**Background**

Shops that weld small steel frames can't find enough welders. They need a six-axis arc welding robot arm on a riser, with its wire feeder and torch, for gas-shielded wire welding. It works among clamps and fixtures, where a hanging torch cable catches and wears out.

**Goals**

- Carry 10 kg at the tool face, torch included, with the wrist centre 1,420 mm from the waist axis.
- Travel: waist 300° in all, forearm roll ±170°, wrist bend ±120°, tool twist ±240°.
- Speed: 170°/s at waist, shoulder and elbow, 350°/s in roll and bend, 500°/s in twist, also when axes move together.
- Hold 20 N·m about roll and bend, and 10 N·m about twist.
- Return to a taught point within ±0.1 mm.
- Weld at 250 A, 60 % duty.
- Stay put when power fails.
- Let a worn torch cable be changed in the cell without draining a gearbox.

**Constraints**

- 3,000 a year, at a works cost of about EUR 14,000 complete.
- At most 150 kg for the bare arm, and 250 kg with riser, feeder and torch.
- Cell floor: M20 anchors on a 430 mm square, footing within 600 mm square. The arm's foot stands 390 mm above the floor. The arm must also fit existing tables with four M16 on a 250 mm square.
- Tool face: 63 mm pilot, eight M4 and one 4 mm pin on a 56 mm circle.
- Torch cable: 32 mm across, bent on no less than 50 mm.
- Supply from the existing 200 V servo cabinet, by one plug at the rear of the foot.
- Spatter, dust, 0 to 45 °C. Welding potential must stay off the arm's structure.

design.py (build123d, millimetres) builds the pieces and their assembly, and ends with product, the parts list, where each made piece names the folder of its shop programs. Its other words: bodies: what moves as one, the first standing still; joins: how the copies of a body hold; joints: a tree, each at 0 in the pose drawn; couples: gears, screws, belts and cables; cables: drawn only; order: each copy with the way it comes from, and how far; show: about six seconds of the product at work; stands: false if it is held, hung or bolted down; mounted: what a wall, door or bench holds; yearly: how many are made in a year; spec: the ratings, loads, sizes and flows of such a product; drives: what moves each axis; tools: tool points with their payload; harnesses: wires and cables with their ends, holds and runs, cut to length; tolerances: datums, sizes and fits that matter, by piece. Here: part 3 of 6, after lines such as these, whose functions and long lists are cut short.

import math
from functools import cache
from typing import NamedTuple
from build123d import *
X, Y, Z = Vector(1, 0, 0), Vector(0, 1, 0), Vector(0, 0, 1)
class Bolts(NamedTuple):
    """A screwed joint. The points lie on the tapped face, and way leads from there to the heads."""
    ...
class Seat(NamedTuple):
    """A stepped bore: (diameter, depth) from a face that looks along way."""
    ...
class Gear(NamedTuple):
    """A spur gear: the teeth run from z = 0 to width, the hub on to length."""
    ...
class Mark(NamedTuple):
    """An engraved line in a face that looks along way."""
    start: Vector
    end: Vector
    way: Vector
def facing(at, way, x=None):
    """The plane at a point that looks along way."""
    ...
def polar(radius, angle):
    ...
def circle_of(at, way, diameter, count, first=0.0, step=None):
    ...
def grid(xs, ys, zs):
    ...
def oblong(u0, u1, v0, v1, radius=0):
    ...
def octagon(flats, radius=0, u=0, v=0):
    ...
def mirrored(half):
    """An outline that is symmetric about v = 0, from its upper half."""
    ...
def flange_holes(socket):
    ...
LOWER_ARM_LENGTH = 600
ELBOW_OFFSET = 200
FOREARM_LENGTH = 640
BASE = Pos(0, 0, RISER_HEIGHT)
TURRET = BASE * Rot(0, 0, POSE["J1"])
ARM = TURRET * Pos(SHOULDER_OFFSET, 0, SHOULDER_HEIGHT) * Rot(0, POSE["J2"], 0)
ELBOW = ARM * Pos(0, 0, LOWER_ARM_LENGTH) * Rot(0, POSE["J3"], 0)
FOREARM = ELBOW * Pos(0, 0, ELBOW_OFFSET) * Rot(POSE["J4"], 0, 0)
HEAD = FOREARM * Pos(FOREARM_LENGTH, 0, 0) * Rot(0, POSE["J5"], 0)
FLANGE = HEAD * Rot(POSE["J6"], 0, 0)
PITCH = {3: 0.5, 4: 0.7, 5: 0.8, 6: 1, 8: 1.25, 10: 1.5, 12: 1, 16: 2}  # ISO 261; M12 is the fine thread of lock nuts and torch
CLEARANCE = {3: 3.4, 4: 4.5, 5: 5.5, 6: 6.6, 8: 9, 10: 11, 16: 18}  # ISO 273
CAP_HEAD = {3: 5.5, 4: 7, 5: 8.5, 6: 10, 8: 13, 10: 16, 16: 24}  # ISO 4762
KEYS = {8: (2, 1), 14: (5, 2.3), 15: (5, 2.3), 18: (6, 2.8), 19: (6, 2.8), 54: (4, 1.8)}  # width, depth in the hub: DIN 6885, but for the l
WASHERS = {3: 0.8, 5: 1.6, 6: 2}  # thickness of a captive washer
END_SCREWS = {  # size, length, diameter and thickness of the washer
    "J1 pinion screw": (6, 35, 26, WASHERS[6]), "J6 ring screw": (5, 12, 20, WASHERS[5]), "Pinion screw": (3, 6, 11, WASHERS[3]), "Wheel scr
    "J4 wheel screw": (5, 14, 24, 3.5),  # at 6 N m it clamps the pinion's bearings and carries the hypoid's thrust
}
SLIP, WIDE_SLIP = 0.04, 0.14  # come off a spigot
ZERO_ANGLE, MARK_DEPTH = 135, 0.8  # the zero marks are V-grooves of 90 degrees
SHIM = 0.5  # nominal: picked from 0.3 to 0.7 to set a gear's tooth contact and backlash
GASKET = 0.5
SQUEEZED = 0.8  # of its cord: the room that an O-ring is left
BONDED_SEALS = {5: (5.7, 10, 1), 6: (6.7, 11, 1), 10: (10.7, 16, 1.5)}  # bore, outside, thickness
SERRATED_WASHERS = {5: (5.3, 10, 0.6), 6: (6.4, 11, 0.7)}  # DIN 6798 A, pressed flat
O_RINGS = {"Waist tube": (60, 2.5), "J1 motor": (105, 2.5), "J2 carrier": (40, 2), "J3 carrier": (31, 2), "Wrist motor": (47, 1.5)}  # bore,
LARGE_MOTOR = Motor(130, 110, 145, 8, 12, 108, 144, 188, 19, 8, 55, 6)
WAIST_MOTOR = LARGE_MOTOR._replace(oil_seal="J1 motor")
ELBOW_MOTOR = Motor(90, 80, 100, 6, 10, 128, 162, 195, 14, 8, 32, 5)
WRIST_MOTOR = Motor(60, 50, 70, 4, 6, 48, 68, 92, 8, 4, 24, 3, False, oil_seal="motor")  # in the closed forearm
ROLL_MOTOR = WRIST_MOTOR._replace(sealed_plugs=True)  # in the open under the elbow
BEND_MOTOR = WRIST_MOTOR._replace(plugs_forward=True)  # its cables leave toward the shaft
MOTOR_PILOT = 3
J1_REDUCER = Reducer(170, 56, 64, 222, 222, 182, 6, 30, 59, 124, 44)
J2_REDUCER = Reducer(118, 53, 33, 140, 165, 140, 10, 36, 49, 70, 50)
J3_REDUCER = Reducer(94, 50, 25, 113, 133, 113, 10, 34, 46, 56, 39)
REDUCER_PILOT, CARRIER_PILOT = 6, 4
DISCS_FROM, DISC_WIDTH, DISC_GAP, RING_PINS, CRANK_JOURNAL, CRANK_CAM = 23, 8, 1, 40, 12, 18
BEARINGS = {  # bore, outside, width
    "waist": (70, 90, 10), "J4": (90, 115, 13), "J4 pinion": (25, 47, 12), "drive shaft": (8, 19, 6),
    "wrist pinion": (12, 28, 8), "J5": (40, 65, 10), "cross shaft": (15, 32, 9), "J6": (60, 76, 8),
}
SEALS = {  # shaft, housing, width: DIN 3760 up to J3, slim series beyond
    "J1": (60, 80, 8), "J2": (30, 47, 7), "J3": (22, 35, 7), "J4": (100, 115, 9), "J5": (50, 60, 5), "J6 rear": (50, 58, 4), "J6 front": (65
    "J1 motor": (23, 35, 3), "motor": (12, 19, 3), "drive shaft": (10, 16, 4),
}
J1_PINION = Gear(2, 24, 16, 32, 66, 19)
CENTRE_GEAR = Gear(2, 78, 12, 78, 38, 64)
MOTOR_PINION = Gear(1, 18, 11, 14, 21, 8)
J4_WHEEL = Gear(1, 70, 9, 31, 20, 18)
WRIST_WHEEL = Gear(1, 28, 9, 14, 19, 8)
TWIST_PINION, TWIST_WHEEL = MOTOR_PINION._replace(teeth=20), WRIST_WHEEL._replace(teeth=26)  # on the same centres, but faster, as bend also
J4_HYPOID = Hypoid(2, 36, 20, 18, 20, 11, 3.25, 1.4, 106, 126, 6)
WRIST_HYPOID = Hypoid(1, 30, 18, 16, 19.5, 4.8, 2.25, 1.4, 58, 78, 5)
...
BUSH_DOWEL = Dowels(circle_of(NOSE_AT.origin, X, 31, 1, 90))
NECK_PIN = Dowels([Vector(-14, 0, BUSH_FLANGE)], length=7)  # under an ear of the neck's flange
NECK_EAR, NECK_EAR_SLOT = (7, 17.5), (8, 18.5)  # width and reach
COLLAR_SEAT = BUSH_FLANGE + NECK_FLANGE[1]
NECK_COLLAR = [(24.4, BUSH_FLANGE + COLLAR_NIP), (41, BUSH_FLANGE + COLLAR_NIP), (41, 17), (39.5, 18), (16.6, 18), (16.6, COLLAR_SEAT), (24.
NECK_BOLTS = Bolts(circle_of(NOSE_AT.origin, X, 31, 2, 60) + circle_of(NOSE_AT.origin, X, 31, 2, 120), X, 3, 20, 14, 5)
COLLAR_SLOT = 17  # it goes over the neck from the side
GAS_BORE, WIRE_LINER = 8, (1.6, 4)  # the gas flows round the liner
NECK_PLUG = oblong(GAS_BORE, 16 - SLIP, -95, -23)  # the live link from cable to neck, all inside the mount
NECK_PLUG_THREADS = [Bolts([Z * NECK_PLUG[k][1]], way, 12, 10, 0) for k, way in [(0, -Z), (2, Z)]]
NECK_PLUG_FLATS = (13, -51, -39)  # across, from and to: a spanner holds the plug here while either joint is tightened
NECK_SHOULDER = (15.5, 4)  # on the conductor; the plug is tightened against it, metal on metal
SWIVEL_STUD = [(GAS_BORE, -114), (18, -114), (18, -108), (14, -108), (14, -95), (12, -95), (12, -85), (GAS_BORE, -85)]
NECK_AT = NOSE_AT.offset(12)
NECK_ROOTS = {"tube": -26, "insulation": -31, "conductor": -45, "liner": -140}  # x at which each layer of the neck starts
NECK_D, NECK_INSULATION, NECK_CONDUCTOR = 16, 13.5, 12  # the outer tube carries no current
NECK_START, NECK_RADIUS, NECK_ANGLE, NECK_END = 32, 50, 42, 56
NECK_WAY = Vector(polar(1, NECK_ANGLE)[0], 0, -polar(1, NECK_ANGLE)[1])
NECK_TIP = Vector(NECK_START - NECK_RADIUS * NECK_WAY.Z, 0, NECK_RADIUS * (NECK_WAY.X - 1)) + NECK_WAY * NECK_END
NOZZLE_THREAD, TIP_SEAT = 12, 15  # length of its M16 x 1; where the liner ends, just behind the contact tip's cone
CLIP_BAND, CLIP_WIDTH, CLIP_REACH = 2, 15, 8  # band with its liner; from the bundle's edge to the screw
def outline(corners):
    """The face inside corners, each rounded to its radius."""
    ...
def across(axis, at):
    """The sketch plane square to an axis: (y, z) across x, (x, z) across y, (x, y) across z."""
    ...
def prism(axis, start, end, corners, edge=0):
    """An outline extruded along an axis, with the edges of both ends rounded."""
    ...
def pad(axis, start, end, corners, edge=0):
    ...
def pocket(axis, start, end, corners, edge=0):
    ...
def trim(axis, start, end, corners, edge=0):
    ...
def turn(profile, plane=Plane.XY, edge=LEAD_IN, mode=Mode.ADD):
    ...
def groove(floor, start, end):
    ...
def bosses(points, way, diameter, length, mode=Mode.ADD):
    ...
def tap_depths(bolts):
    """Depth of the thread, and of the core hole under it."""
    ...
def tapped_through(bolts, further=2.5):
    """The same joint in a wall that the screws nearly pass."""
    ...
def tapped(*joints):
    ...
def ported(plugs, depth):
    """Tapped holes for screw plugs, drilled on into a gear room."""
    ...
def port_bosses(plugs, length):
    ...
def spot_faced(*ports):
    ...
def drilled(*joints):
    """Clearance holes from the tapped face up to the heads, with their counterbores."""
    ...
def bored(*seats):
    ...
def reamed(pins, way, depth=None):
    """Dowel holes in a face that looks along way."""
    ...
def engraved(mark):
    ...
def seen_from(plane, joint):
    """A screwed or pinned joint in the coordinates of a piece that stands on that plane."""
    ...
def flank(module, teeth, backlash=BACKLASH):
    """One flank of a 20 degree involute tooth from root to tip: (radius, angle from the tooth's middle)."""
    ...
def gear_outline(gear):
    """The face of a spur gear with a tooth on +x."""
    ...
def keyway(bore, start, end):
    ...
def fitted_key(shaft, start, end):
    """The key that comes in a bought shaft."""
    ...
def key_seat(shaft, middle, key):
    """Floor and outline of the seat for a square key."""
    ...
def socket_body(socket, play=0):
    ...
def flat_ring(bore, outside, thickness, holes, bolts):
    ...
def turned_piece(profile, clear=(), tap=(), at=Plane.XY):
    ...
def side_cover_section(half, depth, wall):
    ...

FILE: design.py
def make_wrist_plate():
    with BuildPart() as plate:
        pad("x", FOREARM_FRONT, WRIST_SEAM, WRIST_FLANGE)
        bored(*WRIST_PLATE_SEATS, WRIST_PLATE_BEARING_SEAT)
        bosses(WHEEL_SCREW_RELIEFS, -X, *WHEEL_SCREW_RELIEF, Mode.SUBTRACT)
        drilled(WRIST_BOLTS)
        tapped(tapped_through(J6_MOTOR_BOLTS, 3))
        reamed(WRIST_DOWELS, -X, 12)
    return plate.part


# ================================================================ Wrist
def wrist_cover_outline(inset=0):
    tail = [(WRIST_COVER_TAIL[0] + inset, side * (WRIST_COVER_TAIL[1] - inset / 2), 10) for side in (1, -1)]
    nose = octagon(WRIST_NOSE - 2 * inset, 14, u=FOREARM_LENGTH)
    return nose[:3] + tail + nose[5:]


@cache
def cast_wrist_housing():
    with BuildPart() as housing:
        loft([across("x", x) * outline(section) for x, section in [(WRIST_SEAM, WRIST_FLANGE), (476, WRIST_FLANGE), (530, WRIST_BEAM), (FOREARM_LENGTH, WRIST_BEAM)]], ruled=True)
        trim("z", -60, 60, WRIST_PLAN)
        pad("y", WRIST_OUTER, WRIST_INNER - 3, wrist_cover_outline())
        bosses([(FOREARM_LENGTH, WRIST_INNER, 0)], -Y, WRIST_NOSE - 4, 10)
        pocket("y", -58, -20, oblong(502, 584, -36, 36, 12), 5)  # lightening
        for side in (-1, 1):  # flutes for the screws
            for start, end in WRIST_FLUTES:
                pocket("x", *WRIST_FLUTE_SPAN, oblong(start, end, *sorted((side * WRIST_FLUTE_FLOOR, side * 70)), 5))
    return housing.part


def make_wrist_housing():
    with BuildPart() as housing:
        add(cast_wrist_housing())
        bored(J5_SEAT, J5_SEAL_SEAT, *WRIST_PINION_SEATS, *WRIST_GEAR_SEATS)
        drilled(WRIST_BOLTS, J5_CLAMP_BOLTS)
        tapped(WRIST_COVER_BOLTS, WRIST_RETAINER_BOLTS, tapped_through(WRIST_DRAIN_PLUG, 4))
        spot_faced(WRIST_DRAIN_PLUG)
        reamed(WRIST_SEAM_DOWELS, -X)
        engraved(J5_MARKS[0])
    return housing.part


@cache
def cast_wrist_cover():
    with BuildPart() as cover:
        loft([across("y", WRIST_COVER_FACE - rise) * outline(wrist_cover_outline(inset)) for rise, inset in [(0, 0), (4, 0.2), (WRIST_COVER_THICKNESS, 11)]], ruled=True)
    return cover.part


def make_wrist_cover():
    with BuildPart() as cover:
        add(cast_wrist_cover())
        bored(WRIST_COVER_RECESS)
        drilled(WRIST_COVER_BOLTS, SUPPORT_BOLTS)
        spot_faced(WRIST_OIL_PLUG)
        tapped(WRIST_OIL_PLUG)
    return cover.part


def make_cross_shaft_support():
    return turned_piece(SUPPORT, clear=[SUPPORT_OIL_HOLE], tap=[SUPPORT_BOLTS], at=SUPPORT_AT)


def make_wrist_spacer():
    return turned_piece(WRIST_SPACER)


def make_wrist_inner_spacer():
    return turned_piece(WRIST_INNER_SPACER)


def make_cross_shaft_spacer():
    return turned_piece(CROSS_SPACER)


def make_wrist_retainer():
    bore, ring, ear, thickness = WRIST_RETAINER
    with BuildPart() as retainer:
        with BuildSketch(across("x", WRIST_GEAR_FLOOR)) as plate:
            with Locations(*PINION_LINES, (RETAINER_MIDDLE, 0)):
                Circle(ring / 2)
            with Locations(RETAINER_EARS):
                Circle(ear / 2)
            fillet(plate.vertices(), 1)
            with Locations(PINION_LINES):
                Circle(bore / 2, mode=Mode.SUBTRACT)
        extrude(amount=-thickness)
        drilled(WRIST_RETAINER_BOLTS)
    return retainer.part


def make_j5_clamp_ring():
    return flat_ring(*J5_CLAMP, tapped, seen_from(J5_CLAMP_AT, J5_CLAMP_BOLTS))


def make_j5_hub():
    with BuildPart() as hub:
        turn(J5_HUB)
        tapped(seen_from(J5_HUB_AT, HEAD_BOLTS), seen_from(J5_HUB_AT, J5_RING_BOLTS))
        reamed(seen_from(J5_HUB_AT, J5_RING_DOWELS), Z)
    return hub.part


@cache
def cast_wrist_head():
    with BuildPart() as head:
        pad("x", HEAD_REAR - HEAD_SKIM_DEPTH, HEAD_FRONT, HEAD_RING)
        chamfer(head.faces().sort_by(Axis.X)[0].edges().filter_by(lambda e: e.center().Y > HEAD_FACE + 1), 7)
        turn(HEAD_DRUM, facing(HEAD_HUB_SEAT.at, Y), 0)
        for plug in HEAD_PLUGS:
            port_bosses(plug, 5)
    return head.part


def make_wrist_head():
    with BuildPart() as head:
        add(cast_wrist_head())
        pocket("x", 0, HEAD_REAR, HEAD_SKIM)
        bored(HEAD_HUB_SEAT, J6_SEAT)
        turn(HEAD_GEAR_GROOVE, facing(HEAD_HUB_SEAT.at, Y), 0, Mode.SUBTRACT)
        drilled(HEAD_BOLTS)
        tapped(J6_BOLTS, BELL_BOLTS)
        for plug in HEAD_PLUGS:
            ported(plug, HEAD_OIL_HOLE)
        engraved(J5_MARKS[1])
    return head.part


def make_j6_housing():
    return turned_piece(J6_HOUSING, clear=[J6_BOLTS], at=J6_HOUSING_AT)


def make_j6_cap():
    with BuildPart() as cap:
        turn(J6_CAP)
        drilled(seen_from(J6_CAP_AT, J6_BOLTS))
        engraved(J6_MARKS[0])
    return cap.part


def make_tool_flange():
    with BuildPart() as spindle:
        turn(SPINDLE)
        groove(*SPINDLE_RELIEF)
        floor, seat = key_seat(54, SPINDLE_KEY_Z, SPINDLE_KEY)
        pocket("x", floor, 30, seat)
        tapped(seen_from(SPINDLE_AT, TOOL_BOLTS))
        reamed(seen_from(SPINDLE_AT, TOOL_DOWEL), Z)
    return spindle.part


def make_flange_nut():
    (width, depth), (outside, length, _) = FLANGE_NUT_SLOT, FLANGE_NUT[2]
    with BuildPart() as nut:
        turn(FLANGE_NUT, edge=FLANGE_NUT_EDGE)
        pocket("z", length - depth, length, oblong(-outside, outside, -width / 2, width / 2))
    return nut.part


def make_bell_mouth():
    with BuildPart() as bell:
        turn(BELL)
        split(bisect_by=facing(-Y * BELL_FLAT, Y))
        drilled(seen_from(BELL_AT, BELL_BOLTS))
    return bell.part


# ================================================================ Torch
def make_torch_adapter():
    with BuildPart() as adapter:
        turn(ADAPTER)
        drilled(seen_from(ADAPTER_AT, TOOL_BOLTS))
        tapped(seen_from(ADAPTER_AT, tapped_through(MOUNT_BOLTS)))
        reamed(seen_from(ADAPTER_AT, TOOL_DOWEL), -Z, TOOL_BOLTS.grip + 1)
        reamed(seen_from(ADAPTER_AT, MOUNT_DOWEL), Z)
        engraved(J6_MARKS[1])
    return adapter.part


def make_torch_mount():
    bolts = seen_from(MOUNT_AT, MOUNT_BOLTS)
    with BuildPart() as mount:
        turn(MOUNT)
        drilled(bolts)
        bosses([p + Z * bolts.grip for p in bolts.points], Z, MOUNT_FLUTE, bolts.sink, Mode.SUBTRACT)
        tapped(seen_from(MOUNT_AT, NECK_BOLTS))
        ported(MOUNT_PLUG, MOUNT_PLUG_HOLE)
        reamed(seen_from(MOUNT_AT, MOUNT_DOWEL), -Z)
        reamed(seen_from(MOUNT_AT, BUSH_DOWEL), Z)
    return mount.part


def make_insulating_bush():
    with BuildPart() as bush:
        turn(BUSH)
        drilled(seen_from(NOSE_AT, NECK_BOLTS))
        reamed(seen_from(NOSE_AT, BUSH_DOWEL), -Z, BUSH_FLANGE + 1)
        reamed(NECK_PIN, Z)
    return bush.part


def make_neck_plug():
    flats, start, end = NECK_PLUG_FLATS
    with BuildPart() as plug:
        turn(NECK_PLUG)
        for side in (-1, 1):
            pocket("x", side * flats / 2, side * flats, oblong(-flats, flats, start, end))
        tapped(*NECK_PLUG_THREADS)
    return plug.part


def make_neck_collar():
    width, reach = NECK_EAR_SLOT
    with BuildPart() as collar:
        turn(NECK_COLLAR)
        drilled(seen_from(NOSE_AT, NECK_BOLTS))
        pocket("z", 0, 20, oblong(0, 25, -COLLAR_SLOT / 2, COLLAR_SLOT / 2))
        pocket("z", 0, COLLAR_SEAT, oblong(-reach, 0, -width / 2, width / 2, width / 2))
    return collar.part


# ================================================================ Gaskets
def punched(axis, diameter, points):
    return [(diameter, tuple(across(axis, 0).to_local_coords(Vector(p)))[:2]) for p in points]


def screw_holes(axis, bolts):
    return punched(axis, CLEARANCE[bolts.size], bolts.points)


def side_gasket_outline():
    """A U along the forearm's rim, with a tab round each screw."""
    (rear, narrow, _), (shoulder, half, _) = SIDE_COVER_ROWS[:2]
    inner, end = MOTOR_ROOM[-2][1], FOREARM_FRONT - SIDE_COVER_FOAM
    tabs = [(p.X + dx, z, 2) for p in SIDE_COVER_BOLTS.points if p.Z > 0 for dx, z in [(-10, inner), (-4, p.Z - 6), (4, p.Z - 6), (10, inner)]]
    upper = [(rear, narrow, 6), (shoulder, half, 6), (end, half), (end, inner), *tabs[::-1], *MOTOR_ROOM[-2:]]
    return mirrored(upper)


def side_foam_outline():
    _, half, depth = SIDE_COVER_ROWS[-1]
    return mirrored(side_cover_section(half, depth, 0) + [(FOREARM_RIM, half), (FOREARM_RIM, half - FOAM_WIDTH)] + side_cover_section(half, depth, FOAM_WIDTH)[::-1])


GASKETS = {  # axis, lower face, thickness, outline and holes; a round one is (diameter, centre)
    "J4 plate gasket": ("z", J4_PLATE_TOP, GASKET, J4_PLATE, [J4_GASKET_WINDOW, *screw_holes("z", J4_PLATE_BOLTS), *screw_holes("z", J4_PLATE_DOWELS)]),
    "J4 cover gasket": ("x", BARREL_REAR - GASKET, GASKET, (J4_COVER[1][0], (0, ELBOW_OFFSET)), punched("x", J4_SEAT.steps[0][0] + 1, [J4_SEAT.at]) + screw_holes("x", J4_COVER_BOLTS)),
    "Wrist cover gasket": ("y", WRIST_COVER_FACE, GASKET, wrist_cover_outline(), punched("y", J5_SEAT.steps[0][0] + 1, [J5_SEAT.at]) + screw_holes("y", WRIST_COVER_BOLTS)),
    "Side cover gasket": ("y", FOREARM_RIM - GASKET, GASKET, side_gasket_outline(), screw_holes("y", SIDE_COVER_BOLTS)),
    "Side cover foam": ("x", FOREARM_FRONT - SIDE_COVER_FOAM, SIDE_COVER_FOAM, side_foam_outline(), []),
}


def gasket(axis, face, thickness, rim, holes):
    shape = lambda figure: outline(figure) if isinstance(figure, list) else Pos(*figure[1]) * Face(Wire.make_circle(figure[0] / 2))
    with BuildPart() as sheet:
        with BuildSketch(across(axis, face + thickness / 2)):
            add(shape(rim))
            for hole in holes:
                add(shape(hole), mode=Mode.SUBTRACT)
        extrude(amount=thickness / 2, both=True)
    return sheet.part


def make_j4_plate_gasket():
    return gasket(*GASKETS["J4 plate gasket"])


def make_j4_cover_gasket():
    return gasket(*GASKETS["J4 cover gasket"])


def make_wrist_cover_gasket():
    return gasket(*GASKETS["Wrist cover gasket"])


def make_side_cover_gasket():
    return gasket(*GASKETS["Side cover gasket"])


def make_side_cover_foam():
    return gasket(*GASKETS["Side cover foam"])


# ================================================================ Bought drives
def rotor_profile(motor, gap=0):
    """Shaft, front bearing, magnets, rear bearing, brake disc and code disc; with a gap, the room that they turn in."""
    shaft, bearing, magnets, disc = motor.shaft + 4 + 2 * gap, round(0.36 * motor.side), round(0.52 * motor.side) + 2 * gap, round(0.6 * motor.side) + 2 * gap
    middle = (motor.stator + motor.brake) / 2
    steps = [(bearing - 2 + 2 * gap, motor.brake + 10 + gap), (shaft, motor.brake + 8 - gap), (disc, middle + 2 + gap), (shaft, middle - 2 - gap), (bearing, motor.stator - 2),
             (shaft, motor.stator - 8), (magnets, motor.stator - 11 + gap), (shaft, 11 - gap), (bearing, 8), (shaft, 0), (0, -motor.collar)]
    return [(0, -steps[0][1])] + [(d, -z) for (d, deep), (_, shallow) in zip(steps, steps[1:]) for z in (deep, shallow)] + [(0, motor.collar)]


def end_bolt(size, shaft_end, way, stand_off=1):
    """The screw with its captive washer that holds a gear on a shaft's end."""
    return Bolts([Vector(0, 0, shaft_end)], way, size, {3: 6, 4: 10, 5: 12, 6: 16}[size], stand_off + WASHERS[size])


@cache
def make_motor_stator(motor):
    with BuildPart() as stator:
        pad("z", -motor.flange, 0, oblong(-motor.side / 2, motor.side / 2, -motor.side / 2, motor.side / 2, motor.side / 12))
        pad("z", -motor.stator, -motor.flange, octagon(motor.side - 1, 4))
        turn([(0, -1), (motor.pilot, -1), (motor.pilot, MOTOR_PILOT), (0, MOTOR_PILOT)])
        bosses(circle_of((0, 0, 0), Z, motor.circle, 4, 45), -Z, CLEARANCE[motor.screw], motor.flange, Mode.SUBTRACT)
        if motor.side == LARGE_MOTOR.side:
            tapped(seen_from(J1_MOTOR_AT, GUARD_BOLTS))
        if motor.sealed_plugs:
            turn(oblong(0, 14 if motor is ROLL_MOTOR else 20, -14, 0), motor_sockets(motor)[0])
        if motor.oil_seal:
            bosses([(0, 0, 0)], Z, SEALS[motor.oil_seal][1], MOTOR_PILOT, Mode.SUBTRACT)
        turn(rotor_profile(motor, 0.5), edge=0, mode=Mode.SUBTRACT)
    return stator.part


@cache
def make_motor_brake(motor):
    with BuildPart() as brake:
        pad("z", -motor.brake, -motor.stator, octagon(motor.side - 1, 4), 0.8)
        if motor is WRIST_MOTOR:
            for socket in motor_sockets(motor):
                x, y, z = socket.origin
                pad("z", z, -motor.brake, oblong(x - 6, x + 6, y - 4.5, y + 4.5))
        if motor.plugs_forward:
            pad("z", -motor.brake, motor_sockets(motor)[0].origin.Z, [(-29, -40, 2), (0, -40, 2), (0, -20), (-18, -20), (-18, -30), (-29, -30, 2)])
        turn(rotor_profile(motor, 0.5), edge=0, mode=Mode.SUBTRACT)
    return brake.part


@cache
def make_motor_encoder(motor):
    with BuildPart() as cap:
        if motor.side == WRIST_MOTOR.side:
            pad("z", -motor.cap, -motor.brake, octagon(42, 4, v=5), 2)
        else:
            loft([across("z", -z) * outline(octagon(round(share * motor.side), 5)) for z, share in
                  [(motor.brake, 0.98), (motor.brake + motor.flange, 0.98), (motor.brake + motor.flange + 5, 0.78), (motor.cap - 4, 0.7), (motor.cap, 0.62)]], ruled=True)
            bosses(circle_of((0, 0, -motor.brake), Z, 0.82 * motor.side, 4, 45), -Z, 10, motor.flange + 9)
        if motor.sealed_plugs:  # connector box
            socket = motor_sockets(motor)[1]
            pad("y", socket.origin.Y + 3, -motor.side / 5, oblong(-0.14 * motor.side, 0.14 * motor.side, 3 - motor.cap, -3 - motor.brake, 3))
            turn(oblong(0, 14, -5, 0), socket)
        turn(rotor_profile(motor, 0.5), edge=0, mode=Mode.SUBTRACT)
    return cap.part


@cache
def make_motor_rotor(motor):
    with BuildPart() as rotor:
        turn(rotor_profile(motor), edge=0)
        turn([(0, 0), (motor.shaft, 0), (motor.shaft, motor.reach), (0, motor.reach)], edge=0.3)
        fitted_key(motor.shaft, motor.collar + 2, motor.reach - 6)
        tapped(end_bolt(motor.end_screw, motor.reach, Z))
    return rotor.part


def motor_sockets(motor):
    """The mouths of the power and the encoder socket."""
    if motor.plugs_forward:
        return [facing((x, -35, 8 - motor.brake), Z) for x in (-7, -22)]
    if not motor.sealed_plugs:
        return [facing((x, -23, -motor.brake - 9), -Z) for x in (-7, 7)]
    side = Y if motor is ELBOW_MOTOR else -Y
    return [facing(side * round(0.59 * motor.side) + Z * (11 - motor.stator), side), facing((0, -round(0.56 * motor.side), -(motor.brake + motor.cap) / 2), -Y)]


def race(reducer, z):
    return [(reducer.hub, z - 3), (reducer.hub + 6, z), (reducer.hub, z + 3)]


def make_reducer_case(reducer, bolts):
    r, top = reducer, reducer.face + REDUCER_PILOT
    with BuildPart() as case:
        outside = [(r.body, r.body_from)] + [(r.body, r.flange_from), (r.flange, r.flange_from)] * (r.flange > r.body) + [(r.flange, r.face), (r.pilot, r.face), (r.pilot, top)]
        turn([(r.hub + 0.1, r.body_from), *outside, (r.hub + 0.1, top), *[(d + 0.1, z) for d, z in (race(r, 15) + race(r, r.length - 6))[::-1]]])
        turn(oblong(r.pilot - 3.2, r.pilot + 1, r.face + 1.6, r.face + 4.4), edge=0, mode=Mode.SUBTRACT)  # O-ring groove
        turn(oblong(r.hub - 1, r.hub + 7, DISCS_FROM - 1, DISCS_FROM + 2 * DISC_WIDTH + 1), edge=0, mode=Mode.SUBTRACT)
        bosses(circle_of((0, 0, DISCS_FROM - 1), Z, r.hub + 6, RING_PINS), Z, 4, 2 * DISC_WIDTH + 2)
        (tapped if r is J1_REDUCER else drilled)(bolts)
        engraved(Mark(*[Vector(*polar(r.body / 2, ZERO_ANGLE), r.body_from + z) for z in (2, 14)], Vector(polar(1, ZERO_ANGLE))))
    return case.part


def crank_places(reducer, first=0):
    return circle_of((0, 0, 0), Z, reducer.crank_circle, 3, first + 30)


def make_reducer_carrier(reducer, bolts):
    r = reducer
    with BuildPart() as carrier:
        turn([(r.bore, 0), (r.hub, 0), *race(r, 15), *race(r, r.length - 6), (r.hub, r.length), (r.bore, r.length)])
        bosses([(0, 0, DISCS_FROM)], Z, r.hub + 2, 2 * DISC_WIDTH, Mode.SUBTRACT)
        bosses([p + Z * DISCS_FROM for p in crank_places(r, 60)], Z, CRANK_CAM - 2, 2 * DISC_WIDTH)  # posts
        bosses([p + Z * (DISCS_FROM - 3) for p in crank_places(r)], Z, CRANK_JOURNAL, r.length, Mode.SUBTRACT)
        if r is J1_REDUCER:
            bored(Seat((0, 0, r.length), Z, [BEARINGS["waist"][1:], (82, 11)]))
            bosses([J1_AT.to_local_coords(J1_DRAIN_AT)], Z, J1_DRAIN, DISCS_FROM, Mode.SUBTRACT)
        bosses(bolts.points, Z, bolts.size, tap_depths(bolts)[0], Mode.SUBTRACT)
    return carrier.part


@cache
def make_cycloid_disc(reducer):
    lobes = RING_PINS - 1
    with BuildPart() as disc:
        with BuildSketch():
            with BuildLine():
                for k in range(lobes):
                    ThreePointArc(*[polar(reducer.hub / 2 - depth, (k + share) * 360 / lobes) for share, depth in [(0, 2.5), (0.5, 0), (1, 2.5)]])
            make_face()
            Circle(reducer.bore / 2 + 1, mode=Mode.SUBTRACT)
            with Locations(crank_places(reducer) + crank_places(reducer, 60)):
                Circle(CRANK_CAM / 2, mode=Mode.SUBTRACT)
        extrude(amount=DISC_WIDTH - DISC_GAP / 2)
    return disc.part


@cache
def make_crankshaft(reducer):
    top, gear = DISCS_FROM + 2 * DISC_WIDTH, reducer.length + 3
    with BuildPart() as crank:
        turn([(0, DISCS_FROM - 3), (CRANK_JOURNAL, DISCS_FROM - 3), (CRANK_JOURNAL, DISCS_FROM), (CRANK_CAM, DISCS_FROM), (CRANK_CAM, top), (CRANK_JOURNAL, top),
              (CRANK_JOURNAL, gear), (reducer.planet, gear), (reducer.planet, gear + 7), (0, gear + 7)], edge=0)
    return crank.part


def make_input_gear(motor, hub, sun, end):
    with BuildPart() as gear:
        hole = CLEARANCE[motor.end_screw]
        turn([(motor.shaft, motor.collar), (hub, motor.collar), (hub, motor.reach + 5), (sun - 4.5, motor.reach + 10), (sun - 4.5, end), (hole, end), (hole, motor.reach + 1), (motor.shaft, motor.reach + 1)], edge=0)
        extrude(Pos(0, 0, end - 10) * gear_outline(Gear(1, sun - 2, 10, 0, 0, 0)), 10, Z)
        bosses([(0, 0, end)], -Z, hole, 12, Mode.SUBTRACT)
        keyway(motor.shaft, motor.collar, motor.reach)
    return gear.part


def make_centre_gear():
    g, (journal, _, width) = CENTRE_GEAR, BEARINGS["waist"]
    low = g.width - g.length
    with BuildPart() as gear:
        extrude(gear_outline(g), g.width, Z)
        turn([(0, low - width), (journal, low - width), (journal, low), (g.hub, low), (g.hub, g.width + 3), (journal, g.width + 3), (journal, g.width + 3 + width), (0, g.width + 3 + width)])
        Hole(g.bore / 2)
    return gear.part


def thread_width(hypoid, radius):
    """The thickness of the pinion's thread along its axis."""
    return hypoid.crest + (hypoid.diameter - 2 * radius) * FLANK_SLOPE

def make_hypoid_pinion(profile, hypoid, screw):
    tip, root, step, edges = hypoid.diameter / 2, hypoid.diameter / 2 - hypoid.depth, 360 / hypoid.starts, []
    side = [(radius, 180 * thread_width(hypoid, radius) / hypoid.lead) for radius in (root, (root + tip) / 2, tip)]
    for middle in [k * step for k in range(hypoid.starts)]:
        up, down = [polar(r, middle - a) for r, a in side], [polar(r, middle + a) for r, a in side[::-1]]
        arcs = up, (up[2], polar(tip, middle), down[0]), down, (down[2], polar(root, middle + step / 2), polar(root, middle + step - side[0][1]))
        edges += [Edge.make_three_point_arc(*arc) for arc in arcs]
    with BuildPart() as pinion:
        turn(profile, edge=0.3)
        add(Pos(Z * profile[-1][1]) * Solid.extrude_linear_with_rotation(Face(Wire(edges)), (0, 0, 0), Z * hypoid.length, -360 * hypoid.length / hypoid.lead))
        turn([(0, 0), (profile[-2][0], 0), (2 * root - 0.2, hypoid.run_out), (0, hypoid.run_out)], Plane.XY.offset(profile[-1][1]), 0)
        fitted_key(profile[1][0], 5, 17)
        tapped(end_bolt(screw, profile[0][1], -Z))
    return pinion.part


def tooth_gap(hypoid, radius, height):
    """The angles between which the pinion's thread sweeps its ring, at a radius and a height over the roots."""
    rise, below = hypoid.lead / math.tau, hypoid.diameter / 2 + min(0, ROOT_ROOM - height)
    half, angles = math.sqrt(hypoid.diameter**2 / 4 - below**2), []
    for aside in [half * k / 20 for k in range(-20, 21)]:
        bearing, width = math.asin((hypoid.offset + aside) / radius), thread_width(hypoid, math.hypot(aside, below)) + HYPOID_PLAY
        along = radius * math.cos(bearing) - rise * math.atan2(aside, below)
        angles += [-math.degrees(bearing + (along + side * width / 2) * hypoid.starts / (rise * hypoid.teeth)) for side in (-1, 1)]
    return min(angles), max(angles)


def make_hypoid_ring(profile, roots, hypoid, bolts=(), pins=None):
    step, radii, sections = 360 / hypoid.teeth, [(hypoid.inside + k * (hypoid.outside - 1 - hypoid.inside) / 4) / 2 for k in range(5)], []
    for height in (0, ROOT_ROOM + 0.2, hypoid.depth / 2, hypoid.depth):
        near = [Vector(*polar(r, tooth_gap(hypoid, r, height)[1]), roots + height) for r in radii]
        far = [Vector(*polar(r, tooth_gap(hypoid, r, height)[0] + step), roots + height) for r in radii[::-1]]
        flanks = [Edge.make_three_point_arc(*flank[k:k + 3]) for flank in (near, far) for k in (0, 2)]
        sections.append(Wire([*flanks[:2], Edge.make_line(near[-1], far[0]), *flanks[2:], Edge.make_line(far[-1], near[0])]))
    tooth = Solid.make_loft(sections, ruled=True)
    with BuildPart() as ring:
        turn(profile, edge=0.3)
        add([tooth.rotate(Axis.Z, k * step) for k in range(hypoid.teeth)])
        if bolts:
            drilled(*bolts)
        else:
            keyway(profile[0][0], 0, profile[-1][1])
        if pins:
            with BuildSketch():
                for p in pins.points:
                    with Locations((p.X, p.Y)):
                        SlotCenterToCenter(RING_SLOT_PLAY, pins.size, rotation=math.degrees(math.atan2(p.Y, p.X)))
            extrude(amount=roots, mode=Mode.SUBTRACT)
    return ring.part


def mitre_teeth():
    """The toothed rim of a mitre gear with its apex at the origin, by Tredgold's back cone."""
    r, virtual, c = MITRE_MODULE * MITRE_TEETH / 2, MITRE_TEETH * math.sqrt(2), math.sqrt(0.5)
    side, small = flank(MITRE_MODULE, virtual, MITRE_PLAY / 2), 1 - MITRE_FACE * c / r
    on_cone = lambda radius, angle: Vector(*polar(radius * c, angle / c), 2 * r - radius * c)
    flat = lambda p: p * (2 * r / (p.X + p.Z))
    left, right = [[flat(on_cone(radius, way * angle)) for radius, angle in side] for way in (1, -1)]
    sunk = Vector(-1, 0, 1) * 0.5
    heel = Wire([Edge.make_three_point_arc(*left), Edge.make_line(left[2], right[2]), Edge.make_three_point_arc(*right[::-1]),
                 *Wire.make_polygon([right[0], right[0] + sunk, left[0] + sunk, left[0]], close=False).edges()])
    tooth = Solid.make_loft([heel, heel.scale(small, about=(0, 0, 0))], ruled=True)
    root = on_cone(side[0][0], 0)
    return [tooth.rotate(Axis.Z, k * 360 / MITRE_TEETH) for k in range(MITRE_TEETH)], [(2 * root.X * f, root.Z * f) for f in (small - 0.004, 1.004)]


def make_cross_shaft():
    teeth, (toe, heel) = mitre_teeth()
    shoulder, end, shaft = -J5_HUB_AT.origin.Y - SHIM, CROSS_END - 1, BEARINGS["cross shaft"][0]
    with BuildPart() as gear:
        turn([(0, toe[1]), toe, heel, (62, MITRE_BACK), (18, MITRE_BACK), (18, shoulder), (shaft, shoulder), (shaft, end), (0, end)], edge=0)
        add(teeth)
        floor, seat = key_seat(shaft, CROSS_KEY_Z, CROSS_KEY)
        pocket("x", floor, 10, seat)
        tapped(end_bolt(5, end, Z))
    return gear.part


def make_flange_mitre_gear():
    teeth, (toe, heel) = mitre_teeth()
    end = FLANGE_SHIM_AT.origin.X
    with BuildPart() as gear:
        turn([(54, MITRE_HUB_FACE), (58, MITRE_HUB_FACE), toe, heel, (64, MITRE_BACK), (64, end), (54, end)], edge=0)
        add(teeth)
        width, depth = KEYS[54]
        add(prism("z", 44, end, oblong(0, 27 + depth, -width / 2, width / 2)), mode=Mode.SUBTRACT)
    return gear.part


# ================================================================ Bought standard parts
@cache
def make_bearing_ring(size, outer, rollers=False):
    bore, outside, width = size
    pitch, middle, half = (bore + outside) / 2, width / 2, min(width, (outside - bore) / 2) / 4
    land = pitch + (0.5 if outer else -0.5)
    track = [(land / 2, 0), (land / 2, middle - half), (pitch / 2 + half + 0.03 * outer, middle, 0 if rollers else half / 2), (land / 2, middle + half), (land / 2, width)]
    if not outer:
        track[1:4] = [track[1], (pitch / 2 + 0.22, middle - half), track[2], (pitch / 2 + 0.22, middle + half), track[3]]
    with BuildPart() as ring:
        revolve(Plane.XZ * outline(track + [((outside if outer else bore) / 2, z, 0.3) for z in (width, 0)]), Axis.Z)
    return ring.part


@cache
def make_shaft_seal(shaft, housing, width):
    room = housing - shaft
    with BuildPart() as seal:
        turn([(shaft + a * room, b * width) for a, b in [(0.2, 0), (0.93, 0), (1, 0.1), (1, 1), (0.74, 1), (0.74, 0.3), (0.3, 0.3), (0.32, 0.92), (0.18, 0.92), (0, 0.72), (0.18, 0.3)]], edge=0)
    return seal.part


def make_o_ring(bore, cord):
    with BuildPart() as ring:
        Torus((bore + cord) / 2, cord / 2)
    return ring.part


@cache
def make_screw(kind, size, length):
    head = CAP_HEAD[size]
    top = {"ISO4762": [(size, 0), (head, 0), (head, 0.9 * size), (head - 0.2 * size, size)],
           "plug": [(size, 0), (size + 5, 0), (size + 5, 3)]}[kind]
    with BuildPart() as screw:
        turn([(0, -length), (size - 0.8, -length), (size, 0.4 - length), *top, (0, top[-1][1])], edge=0)
        with BuildSketch(Plane.XY.offset(top[-1][1])):
            RegularPolygon(0.25 * size if kind == "plug" else 0.38 * size, 6, major_radius=False)
        extrude(amount=-0.5 * size, mode=Mode.SUBTRACT)
    return screw.part


def make_end_screw(size, length, washer, thickness):
    with BuildPart() as screw:
        add(make_screw("ISO4762", size, length))
        bosses([(0, 0, 0)], -Z, washer, thickness)
    return screw.part


def make_lock_nut():
    """ISO 7040, M5."""
    with BuildPart() as nut:
        with BuildSketch():
            RegularPolygon(4, 6, major_radius=False)
        extrude(amount=4.7)
        turn(oblong(0, 7.5, 4, 6.2))
        Hole(2.5)
    return nut.part


@cache
def make_dowel(size, length):
    with BuildPart() as pin:
        turn(oblong(0, size, 0, length), edge=size / 10)
    return pin.part


def make_pinion_nut():
    thread, outside, face, width = PINION_NUT
    with BuildPart() as nut:
        turn([(thread, 0), (face, 0), (outside, 1.4), (outside, width), (thread, width)], edge=0)
        with PolarLocations(outside / 2, 4):
            Box(4, 3, 3 * width, mode=Mode.SUBTRACT)
    return nut.part


def make_eye_bolt():
    (collar, height, outside, inside), size, length = EYE_BOLT, EYE_BOLTS.size, EYE_BOLTS.length
    with BuildPart() as bolt:
        turn([(0, -length), (size, -length), (size, 0), (collar, 0), (collar, height / 2), (6, height), (0, height)])
        with Locations(facing(Z * outside / 2, Y)):
            Torus((outside + inside) / 4, (outside - inside) / 4)
    return bolt.part


@cache
def make_plain_ring(bore, outside, width):
    with BuildPart() as ring:
        turn(oblong(bore, outside, 0, width), edge=0)
    return ring.part


@cache
def make_key(width, length):
    with BuildPart() as key:
        pad("x", 0, width, oblong(-width / 2, width / 2, -length / 2, length / 2, width / 2))
    return key.part


def make_buffer_pin(stop, bolts):
    with BuildPart() as pin:
        turn(oblong(0, stop.pin - SLIP, -stop.sunk, stop.height))
        drilled(bolts._replace(points=[-Z * stop.sunk], way=Z, sink=stop.height))
    return pin.part


def make_buffer_sleeve(stop):
    with BuildPart() as sleeve:
        turn(oblong(stop.pin - SLIP, stop.diameter, 1, stop.height))
    return sleeve.part


def make_lead_grommet():
    (hole, bore, lips, lip), wall = GROMMET, PARTITION[1] - PARTITION[0]
    with BuildPart() as grommet:
        turn([(bore, -lip, 1.5), (lips, -lip, 1.5), (lips, 0), (hole, 0), (hole, wall), (lips, wall), (lips, wall + lip, 1.5), (bore, wall + lip, 1.5)], edge=0)
    return grommet.part


def make_clip(bore):
    """A rubber-lined P-clip; its screw stands on the origin."""
    outer, centre = bore / 2 + CLIP_BAND, bore / 2 + CLIP_REACH
    with BuildPart() as clip:
        pad("z", 0, CLIP_BAND, [(-7, -CLIP_WIDTH / 2, 5), (centre, -CLIP_WIDTH / 2), (centre, CLIP_WIDTH / 2), (-7, CLIP_WIDTH / 2, 5)])
        turn(oblong(bore, 2 * outer, -CLIP_WIDTH / 2 - 1, CLIP_WIDTH / 2 + 1), facing((centre, 0, outer + 0.2), Y))
        Hole(CLEARANCE[5] / 2)
    return clip.part


# ================================================================ Bought electrics and welding gear
def centred(size, radius, grow=0):
    return oblong(-size[0] / 2 - grow, size[0] / 2 + grow, -size[1] / 2 - grow, size[1] / 2 + grow, radius)


def make_base_socket():
    with BuildPart() as socket:
        pad("z", 0, SOCKET_BOLTS.grip, centred((SOCKET[0] + 20, SOCKET[1]), 4))
        pad("z", 0, SOCKET_HEIGHT, centred(SOCKET, 4))
        pad("z", -SOCKET_INSERT, 0, centred(SOCKET_CUT_OUT, 2, -1))
        for side in (-1, 1):  # locking levers
            for end in (-1, 1):
                pad("y", *sorted((side * SOCKET[1] / 2, side * (SOCKET[1] / 2 + 3))), [(end * u, v, 3) for u, v in [(14, 6), (44, 8), (44, 18), (30, 20), (26, 36), (14, 36)]])
        drilled(seen_from(SOCKET_AT, SOCKET_BOLTS))
    return socket.part


def make_receptacle(socket):
    bolts = WRIST_SOCKET_BOLTS._replace(points=flange_holes(socket))
    with BuildPart() as receptacle:
        pad("z", 0, bolts.grip, centred(socket.holes, 3, 4))
        for play, mode in [(0, Mode.ADD), (-2, Mode.SUBTRACT)]:  # its insert belongs to the harness
            extrude(Pos(0, 0, -socket.mouth) * socket_body(socket, play), socket.mouth + socket.rear, Z, mode=mode)
        drilled(bolts)
    return receptacle.part


def make_hood():
    with BuildPart() as hood:
        pad("z", 0, HOOD_HEIGHT, centred(SOCKET, 5, -0.1))
        fillet(hood.edges().group_by(Axis.Z)[-1], 4)
        for x in HOOD_GLANDS:
            with BuildSketch(Plane.XY.offset(HOOD_HEIGHT)):
                with Locations((x, 0)):
                    RegularPolygon(14, 6, major_radius=False)
            extrude(amount=10)
            turn([(0, 10), (26, 10), (26, GLAND_HEIGHT - 4), (20, GLAND_HEIGHT), (0, GLAND_HEIGHT)], facing((x, 0, HOOD_HEIGHT), Z), 0)
    return hood.part


def make_battery_box():
    posts = seen_from(BATTERY_AT, BOARD_BOLTS)
    with BuildPart() as box:
        pad("z", -BATTERY_DEPTH, 8, centred(BATTERY_BOX, 4), 2)
        pad("z", 0, BATTERY_BOLTS.grip, centred((BATTERY_BOX[0] + 24, BATTERY_BOX[1] + 6), 6))
        bosses(posts.points, Z, 7, 8)
        tapped(posts)
        drilled(seen_from(BATTERY_AT, BATTERY_BOLTS))
    return box.part


def make_feeder_case():
    with BuildPart() as case:
        pad("y", *FEEDER_WIDTH, FEEDER_SIDE, 4)
        loft([across("y", y) * outline(corners) for y, corners in zip((FEEDER_WIDTH[0], FEEDER_DOOR_FACE), FEEDER_DOOR)], ruled=True)
        pocket("z", 70, 246, oblong(-232, -36, FEEDER_WIDTH[0] + 4, FEEDER_WIDTH[1] - 4, 4))
        pocket("x", -40, 10, oblong(-48, 48, 70, 228, 12))
        pocket("y", FEEDER_DOOR_FACE, FEEDER_WIDTH[0] + 5, oblong(*FEEDER_LATCH, 5))
        bosses(grid((FEEDER_LATCH[0] - 4, FEEDER_LATCH[1] + 4), [FEEDER_DOOR_FACE], FEEDER_LATCH[2:]), -Y, 6, 1.5)  # the latch's rivets
        bosses([FEEDER_SOCKET], -Y, 21, 20, Mode.SUBTRACT)
    return case.part


def make_feeder_drive():
    with BuildPart() as drive:
        pad("z", FEEDER_FOOT, 104, oblong(-232, -48, FEEDER_WIDTH[0] + 4, FEEDER_WIDTH[1] - 4, 4))
        pad("y", 8, 22, oblong(-225, -40, 100, 240, 6))  # drive plate
        pad("x", -50, 16, oblong(-47, 47, 98, 227, 12), 5)
        bosses(grid((-160, -100), [8], (ELBOW_OFFSET - 21, ELBOW_OFFSET + 21)), -Y, 40, 18)  # four rolls
        bosses([(-130, 22, 160)], Y, 76, 58)  # gear motor
        bosses([FEEDER_SOCKET], -Y, 20, FEEDER_SOCKET.Y - 20)
        pad("y", FEEDER_DOOR_FACE - 2, FEEDER_WIDTH[0] + 8, oblong(FEEDER_LATCH[0] + 0.5, FEEDER_LATCH[1] - 0.5, FEEDER_LATCH[2] + 0.5, FEEDER_LATCH[3] - 0.5, 5))  # door latch
        pad("y", FEEDER_WIDTH[0] + 5, FEEDER_WIDTH[0] + 9, oblong(*FEEDER_LATCH[:2], 100, FEEDER_LATCH[3]))
        turn([(0, 10), (46, 10), (46, 34), (38, 38), (38, FEEDER_OUTLET), (TORCH_JACKET, FEEDER_OUTLET), (TORCH_JACKET, POWER_BLOCK), (0, POWER_BLOCK)], facing((0, 0, ELBOW_OFFSET), X))
        for at, diameter in FEEDER_INLETS.values():
            bosses([at], -Z, diameter, 12)
        tapped(FEEDER_BOLTS)
    return drive.part


def neck_layer(bore, outside, start, beyond=0):
    """A tube along the neck's centre line, from start to so far beyond its tip."""
    tip = NECK_TIP + NECK_WAY * beyond
    with BuildPart() as tube:
        with BuildLine(Plane.XZ) as path:
            Line((start, 0), (NECK_START, 0))
            bend = CenterArc((NECK_START, -NECK_RADIUS), NECK_RADIUS, 90, -NECK_ANGLE)
            Line(bend @ 1, (tip.X, tip.Z))
        with BuildSketch(Plane.YZ.offset(start)):
            Circle(outside / 2)
            Circle(bore / 2, mode=Mode.SUBTRACT)
        sweep(path=path.line)
    return tube.part


def make_torch_neck():
    (diameter, thickness), (width, reach) = NECK_FLANGE, NECK_EAR
    seat = NOSE_AT.origin.X + BUSH_FLANGE - NECK_AT.origin.X
    with BuildPart() as neck:
        add(neck_layer(NECK_INSULATION, NECK_D, NECK_ROOTS["tube"]))
        turn(oblong(NECK_D - 1, diameter, 0, thickness), facing(X * seat, X), 0)
        pad("x", seat, seat + thickness, [(-reach, -width / 2, width / 2), (-9, -width / 2), (-9, width / 2), (-reach, width / 2, width / 2)])
        turn(oblong(0, NECK_PIN.size, -3, 1), facing((seat, NECK_PIN.points[0].X, 0), X), 0.3)
    return neck.part


def make_neck_conductor():
    diameter, width = NECK_SHOULDER
    with BuildPart() as conductor:
        add(neck_layer(GAS_BORE, NECK_CONDUCTOR, NECK_ROOTS["conductor"]))
        turn(oblong(NECK_CONDUCTOR - 1, diameter, -width, 0), facing(X * NECK_ROOTS["insulation"], X), 0)
    return conductor.part


def make_tip_holder():
    liner = WIRE_LINER[1]
    with BuildPart() as holder:
        turn([(GAS_BORE, 0), (NECK_CONDUCTOR, 0), (NECK_CONDUCTOR, 6), (11, 7), (11, 22), (6, 22), (6, TIP_SEAT), (liner, TIP_SEAT), (liner, 13.5), (GAS_BORE, 11)], edge=0)
        bosses([(-8, 0, 9)], X, 3, 16, Mode.SUBTRACT)  # gas ports
    return holder.part


def make_contact_tip():
    with BuildPart() as tip:
        turn([(3, TIP_SEAT + 1), (6, TIP_SEAT + 1), (6, 22), (8, 22), (8, 38), (5, 47), (1.4, 47), (1.4, TIP_SEAT + 4)], edge=0)
    return tip.part


def make_swivel_stud():
    with BuildPart() as stud:
        with BuildSketch(Plane.XY.offset(NECK_PLUG[0][1])):
            RegularPolygon(8.5, 6, major_radius=False)
            Circle(GAS_BORE / 2, mode=Mode.SUBTRACT)
        extrude(amount=-6)
        turn(SWIVEL_STUD, edge=0)
    return stud.part


# ================================================================ Parts list
PIECES, PLACES, SCREWS, PLUGS, RINGS, DOWELS = {}, {}, {}, {}, {}, {}
YELLOW, DARK_GREY, WHITE = "#f2cd13 paint", "#4b4c50 paint", "#e4e4e0 paint"
BLACK_ANODISED = "#2b2b2d anodised aluminium"
A356, ALUMINIUM = "aluminium A356", "aluminium 6061-T6"  # the sand castings go out for their T6 heat treatment before they are machined
C45, S235, S355, DC01, GEAR_STEEL = "steel C45", "mild steel S235", "structural steel S355", "steel DC01", "case-hardening steel 16MnCr5"
LINKS = {"base": BASE, "turret": TURRET, "lower arm": ARM, "elbow": ELBOW, "forearm": FOREARM, "head": HEAD, "flange": FLANGE}
HERE = Plane.XY


def meshing(plane, gear, other_plane, other):
    """other_plane, turned about its axis until the teeth of the two gears fall into each other's gaps."""
    line = other_plane.origin - plane.origin
    line = (line - plane.z_dir * line.dot(plane.z_dir)).normalized()
    lead = math.degrees(math.atan2(line.cross(plane.x_dir).dot(plane.z_dir), line.dot(plane.x_dir)))
    return facing(other_plane.origin, other_plane.z_dir, (-line).rotate(Axis((0, 0, 0), plane.z_dir), (180 - lead * gear.teeth) / other.teeth))


def flipped(plane, offset=0):
    return facing(plane.offset(offset).origin, -plane.z_dir, plane.x_dir)


def threading(ring_plane, hypoid, plane):
    """The plane of a hypoid pinion, turned about its axis until the thread lies in the gaps of its ring."""
    outward, up = -plane.z_dir, ring_plane.z_dir
    head = (plane.origin - ring_plane.origin).dot(outward) - (J4_PINION if hypoid is J4_HYPOID else WRIST_PINION)[-1][1]
    turned = outward.get_signed_angle(ring_plane.x_dir, up) * hypoid.teeth / hypoid.starts - 360 * head / hypoid.lead
    return facing(plane.origin, plane.z_dir, (-up).rotate(Axis((0, 0, 0), outward), turned))


def in_link(link, other, plane):
    """A plane of the other link, as it lies in this one."""
    return Plane(LINKS[link].inverse() * LINKS[other] * plane.location)


CROSS_SHAFT_AT = facing((0, 0, 0), -Y).rotated((0, 180 / MITRE_TEETH, 0))
J6_RING_PLACE = flipped(CROSS_SHAFT_AT, -J6_RING_AT.origin.Y)
J4_THREAD_AT = threading(in_link("elbow", "forearm", J4_RING_AT), J4_HYPOID, J4_PINION_AT)
J5_THREAD_AT = threading(in_link("forearm", "head", J5_RING_AT), WRIST_HYPOID, J5_PINION_AT)
J6_THREAD_AT = threading(in_link("forearm", "head", J6_RING_PLACE), WRIST_HYPOID, J6_PINION_AT)
CENTRE_GEAR_AT = J1_AT.offset(J1_REDUCER.length + CENTRE_GEAR.length - CENTRE_GEAR.width)
J5_SHAFT_AT = meshing(J5_THREAD_AT, WRIST_WHEEL, DRIVE_SHAFT_AT, MOTOR_PINION)
SHAFTS = {  # what spins inside a link: the link, and the plane of its axis
    "J1 centre gear": ("turret", CENTRE_GEAR_AT),
    "J1 rotor": ("turret", meshing(CENTRE_GEAR_AT, CENTRE_GEAR, J1_MOTOR_AT, J1_PINION)),
    "J2 rotor": ("turret", J2_MOTOR_AT),
    "J3 rotor": ("elbow", J3_MOTOR_AT),
    "J4 pinion": ("elbow", J4_THREAD_AT),
    "J4 rotor": ("elbow", meshing(J4_THREAD_AT, J4_WHEEL, J4_MOTOR_AT, MOTOR_PINION)),
    "J5 pinion": ("forearm", J5_THREAD_AT),
    "J5 shaft": ("forearm", J5_SHAFT_AT),
    "J5 rotor": ("forearm", meshing(J5_SHAFT_AT, WRIST_WHEEL, J5_MOTOR_AT, MOTOR_PINION)),
    "J6 cross shaft": ("head", CROSS_SHAFT_AT),
    "J6 pinion": ("forearm", J6_THREAD_AT),
    "J6 rotor": ("forearm", meshing(J6_THREAD_AT, TWIST_WHEEL, J6_MOTOR_AT, TWIST_PINION)),
}
for axis, link, at, reducer in [("J1", "base", J1_AT, J1_REDUCER), ("J2", "turret", J2_AT, J2_REDUCER), ("J3", "elbow", J3_AT, J3_REDUCER)]:
    SHAFTS |= {f"{axis} crank {k + 1}": (link, facing(at.from_local_coords(p), at.z_dir)) for k, p in enumerate(crank_places(reducer))}
FRAMES = LINKS | {shaft: LINKS[link] for shaft, (link, _) in SHAFTS.items()}
MOTORS = {  # size, link, place, name, grams
    "J1": (WAIST_MOTOR, "turret", J1_MOTOR_AT, "130 mm, 200 V 2.3 kW, 8 N m, 4000 rpm, with oil seal, 24 V brake of 12 N m", 9600),
    "J2": (LARGE_MOTOR, "turret", J2_MOTOR_AT, "130 mm, 200 V 2.3 kW, 8 N m, 4000 rpm, with 24 V brake of 12 N m", 9600),
    "J3": (ELBOW_MOTOR, "elbow", J3_MOTOR_AT, "90 mm, 200 V 1 kW, 4 N m, 5000 rpm, with 24 V brake of 5 N m", 5300),
    "J4": (ROLL_MOTOR, "elbow", J4_MOTOR_AT, "60 mm, 200 V 350 W, 0.65 N m, 6000 rpm, with oil seal, 24 V brake of 1.3 N m", 1400),
    "J5": (BEND_MOTOR, "forearm", J5_MOTOR_AT, "60 mm, 200 V 350 W, 0.65 N m, 6000 rpm, with oil seal, 24 V brake of 1.3 N m", 1400),
    "J6": (WRIST_MOTOR, "forearm", J6_MOTOR_AT, "60 mm, 200 V 350 W, 0.65 N m, 6000 rpm, with oil seal, 24 V brake of 1.3 N m", 1400),
}
J2_IN_ARM, J3_IN_ARM = facing((0, J2_AT.origin.Y, 0), -Y), facing((0, J3_AT.origin.Y, LOWER_ARM_LENGTH), -Y)


def place(name, body, *planes):
    PLACES.setdefault(name, []).extend((body, FRAMES[body] * plane.location) for plane in planes or [HERE])


def made(name, material, finish, body, *planes, threads=()):
    PIECES[name] = {"folder": name.lower().replace(" ", "_"), "material": material, "finish": finish} | ({"threads": list(threads)} if threads else {})
    place(name, body, *planes)


def bought(name, sold_as, material, finish, grams, body, *planes, threads=()):
    PIECES[name] = {"bought": sold_as, "material": material, "finish": finish, "grams": round(grams, 1)} | ({"threads": list(threads)} if threads else {})
    place(name, body, *planes)


def standard(name, sold_as, body, *planes):
    PIECES[name] = {"bought": sold_as}
    place(name, body, *planes)


def heads(bolts):
    return [facing(p + bolts.way * bolts.grip, bolts.way) for p in bolts.points]


def screws(name, body, bolts):
    SCREWS[name] = bolts
    standard(name, f"ISO4762 M{bolts.size}x{bolts.length}", body, *heads(bolts))
    PIECES[name]["finish"] = "blackened steel"


def female(*joints):
    return [{"male": False, "d": b.size, "pitch": PITCH[b.size], "from": list(p), "to": list(p - b.way * tap_depths(b)[0])} for b in joints for p in b.points]


def thread(size, start, end, outside=True, pitch=None):
    return [{"male": outside, "d": size, "pitch": pitch or PITCH[size], "from": list(start), "to": list(end)}]


def male(size, start, end):
    return thread(size, Z * start, Z * end)


def sealing_screws(name, body, bolts):
    """Screws that pass from outside into a gear room."""
    SCREWS[name] = bolts
    bought(name, f"self-sealing socket cap screw M{bolts.size}x{bolts.length}, nitrile under its head", "steel", "blackened steel", bolts.size**2 * (bolts.length + 10) / 170, body,
           *heads(bolts), threads=male(bolts.size, 0, -bolts.length))


def plain_ring(name, sold_as, size, body, *planes):
    bore, outside, thickness = RINGS[name] = size
    bought(name, sold_as.format(f"{bore} x {outside} x {thickness}"), "steel", "steel", (outside**2 - bore**2) * thickness / 162, body, *planes)


def screws_on_seals(name, body, bolts):
    plain_ring(f"{name} sealing washer", f"bonded seal M{bolts.size}, {{}}, nitrile", BONDED_SEALS[bolts.size], body, *heads(bolts))
    screws(f"{name} screw", body, bolts._replace(grip=bolts.grip + BONDED_SEALS[bolts.size][2]))


def earthing_screws(name, body, bolts):
    """Screws on serrated washers, which bite through the paint."""
    plain_ring(f"{name} washer", "serrated lock washer DIN 6798 A, {}", SERRATED_WASHERS[bolts.size], body, *heads(bolts))
    screws(f"{name} screw", body, bolts._replace(grip=bolts.grip + SERRATED_WASHERS[bolts.size][2]))


def shim(name, bore, outside, body, *planes):
    plain_ring(name, "shim ring {}, steel", (bore, outside, SHIM), body, *planes)


def o_ring(name, body, plane):
    standard(f"{name} O-ring", "ORING {}x{}".format(*O_RINGS[name]), body, plane)


def face_o_ring(name, body, face):
    o_ring(name, body, face.offset(SQUEEZED * O_RINGS[name][1] / 2))


def end_screw(name, body, gear_face, hardened=False):
    size, length, washer, thickness = END_SCREWS[name]
    sold_as = f"socket cap screw M{size}x{length} with captive washer {washer}" + f" x {thickness}, hardened to 300 HV" * hardened
    bought(name, sold_as, "steel", "blackened steel", size * size * (length + 10) / 150, body,
           flipped(gear_face, -thickness), threads=male(size, -thickness, -length))


def bearing(name, key, kind, outer_body, outer_at, inner_body, inner_at=None):
    bore, outside, width = BEARINGS[key]
    sold_as, grams = f"{kind} {bore} x {outside} x {width}", (outside**2 - bore**2) * width / 400
    bought(f"{name} outer ring", sold_as, "bearing steel", "ground steel", grams, outer_body, *outer_at)
    bought(f"{name} inner ring", sold_as, "bearing steel", "ground steel", grams, inner_body, *(inner_at or outer_at))


def seal(name, key, body, *planes):
    shaft, housing, width = SEALS[key]
    bought(name, f"rotary shaft seal {shaft} x {housing} x {width}, type A, nbr", "rubber NBR", "black rubber", (housing**2 - shaft**2) * width / 580, body, *planes)


def plugs(name, body, bolts):
    PLUGS[name] = bolts.size, bolts.length
    bought(name, f"screw plug M{bolts.size} with bonded seal, hexagon socket", "steel", "blackened steel", bolts.size**2 / 12, body, *heads(bolts), threads=male(bolts.size, 0, -bolts.length))


def dowels(name, body, pins, way):
    DOWELS[name] = pins.size, pins.length
    standard(name, f"ISO2338 {pins.size}x{pins.length}", body, *[facing(p, way).offset(-pins.length / 2) for p in pins.points])


def keys(name, body, plane, shaft, middles, key):
    bought(name, f"parallel key DIN6885 A {key[0]} x {key[0]} x {key[1]}", "steel", "steel", key[0] ** 2 * key[1] / 130, body,
           *[facing(plane.from_local_coords((key_seat(shaft, z, key)[0], 0, z)), plane.z_dir, plane.x_dir) for z in middles])


def buffer(name, body, stop, seat, bolts):
    sold_as = f"stop buffer {stop.diameter} x {stop.height}, rubber bonded to a hardened steel pin {stop.pin} x {stop.sunk + stop.height}"
    bought(f"{name} pin", sold_as, "steel", "blackened steel", stop.pin**2 * (stop.sunk + stop.height) / 205, body, facing(seat.at, seat.way))
    bought(name, sold_as, "rubber NBR", "black rubber", (stop.diameter**2 - stop.pin**2) * stop.height / 1100, body, facing(seat.at, seat.way))
    screws(f"{name} screw", body, bolts)


# Motors and reducers
for axis, (motor, link, at, rating, grams) in MOTORS.items():
    unit = f"AC servo motor {rating} and absolute encoder ({axis})"
    bought(f"{axis} motor stator", unit, "steel", "#1c1c1e paint", 0.55 * grams, link, at, threads=female(seen_from(J1_MOTOR_AT, GUARD_BOLTS)) * (motor.side == LARGE_MOTOR.side))
    bought(f"{axis} motor brake", unit, "steel", "#1c1c1e paint", 0.2 * grams, link, at)
    bought(f"{axis} motor encoder", unit, "PBT-GF30", "#c3302a plastic", 0.04 * grams, link, at)
    bought(f"{axis} motor rotor", unit, "steel", "steel", 0.21 * grams, f"{axis} rotor", SHAFTS[f"{axis} rotor"][1], threads=female(end_bolt(motor.end_screw, motor.reach, Z)))
    if motor.oil_seal:
        bought(f"{axis} motor seal", unit, "rubber FKM", "black rubber", 1, link, at.offset(0.5))
REDUCERS = {  # size, name, grams of case, carrier, disc and crank; link, place and screws of the carrier; the same of the case
    "J1": (J1_REDUCER, "hollow cycloidal reducer, size 50C, 490 N m", (5700, 5200, 950, 130), "base", J1_AT, J1_CARRIER_BOLTS, "turret", J1_AT, J1_CASE_BOLTS),
    "J2": (J2_REDUCER, "cycloidal reducer, 165 mm, 121 to 1, 500 N m", (2100, 3200, 520, 180), "turret", J2_AT, J2_CARRIER_BOLTS, "lower arm", J2_IN_ARM, J2_CASE_BOLTS),
    "J3": (J3_REDUCER, "cycloidal reducer, size 25N, 108 to 1, 245 N m", (1180, 1720, 270, 115), "elbow", J3_AT, J3_CARRIER_BOLTS, "lower arm", J3_IN_ARM, J3_CASE_BOLTS),
}
CARRIER_HOLES, CASE_HOLES = {}, {}
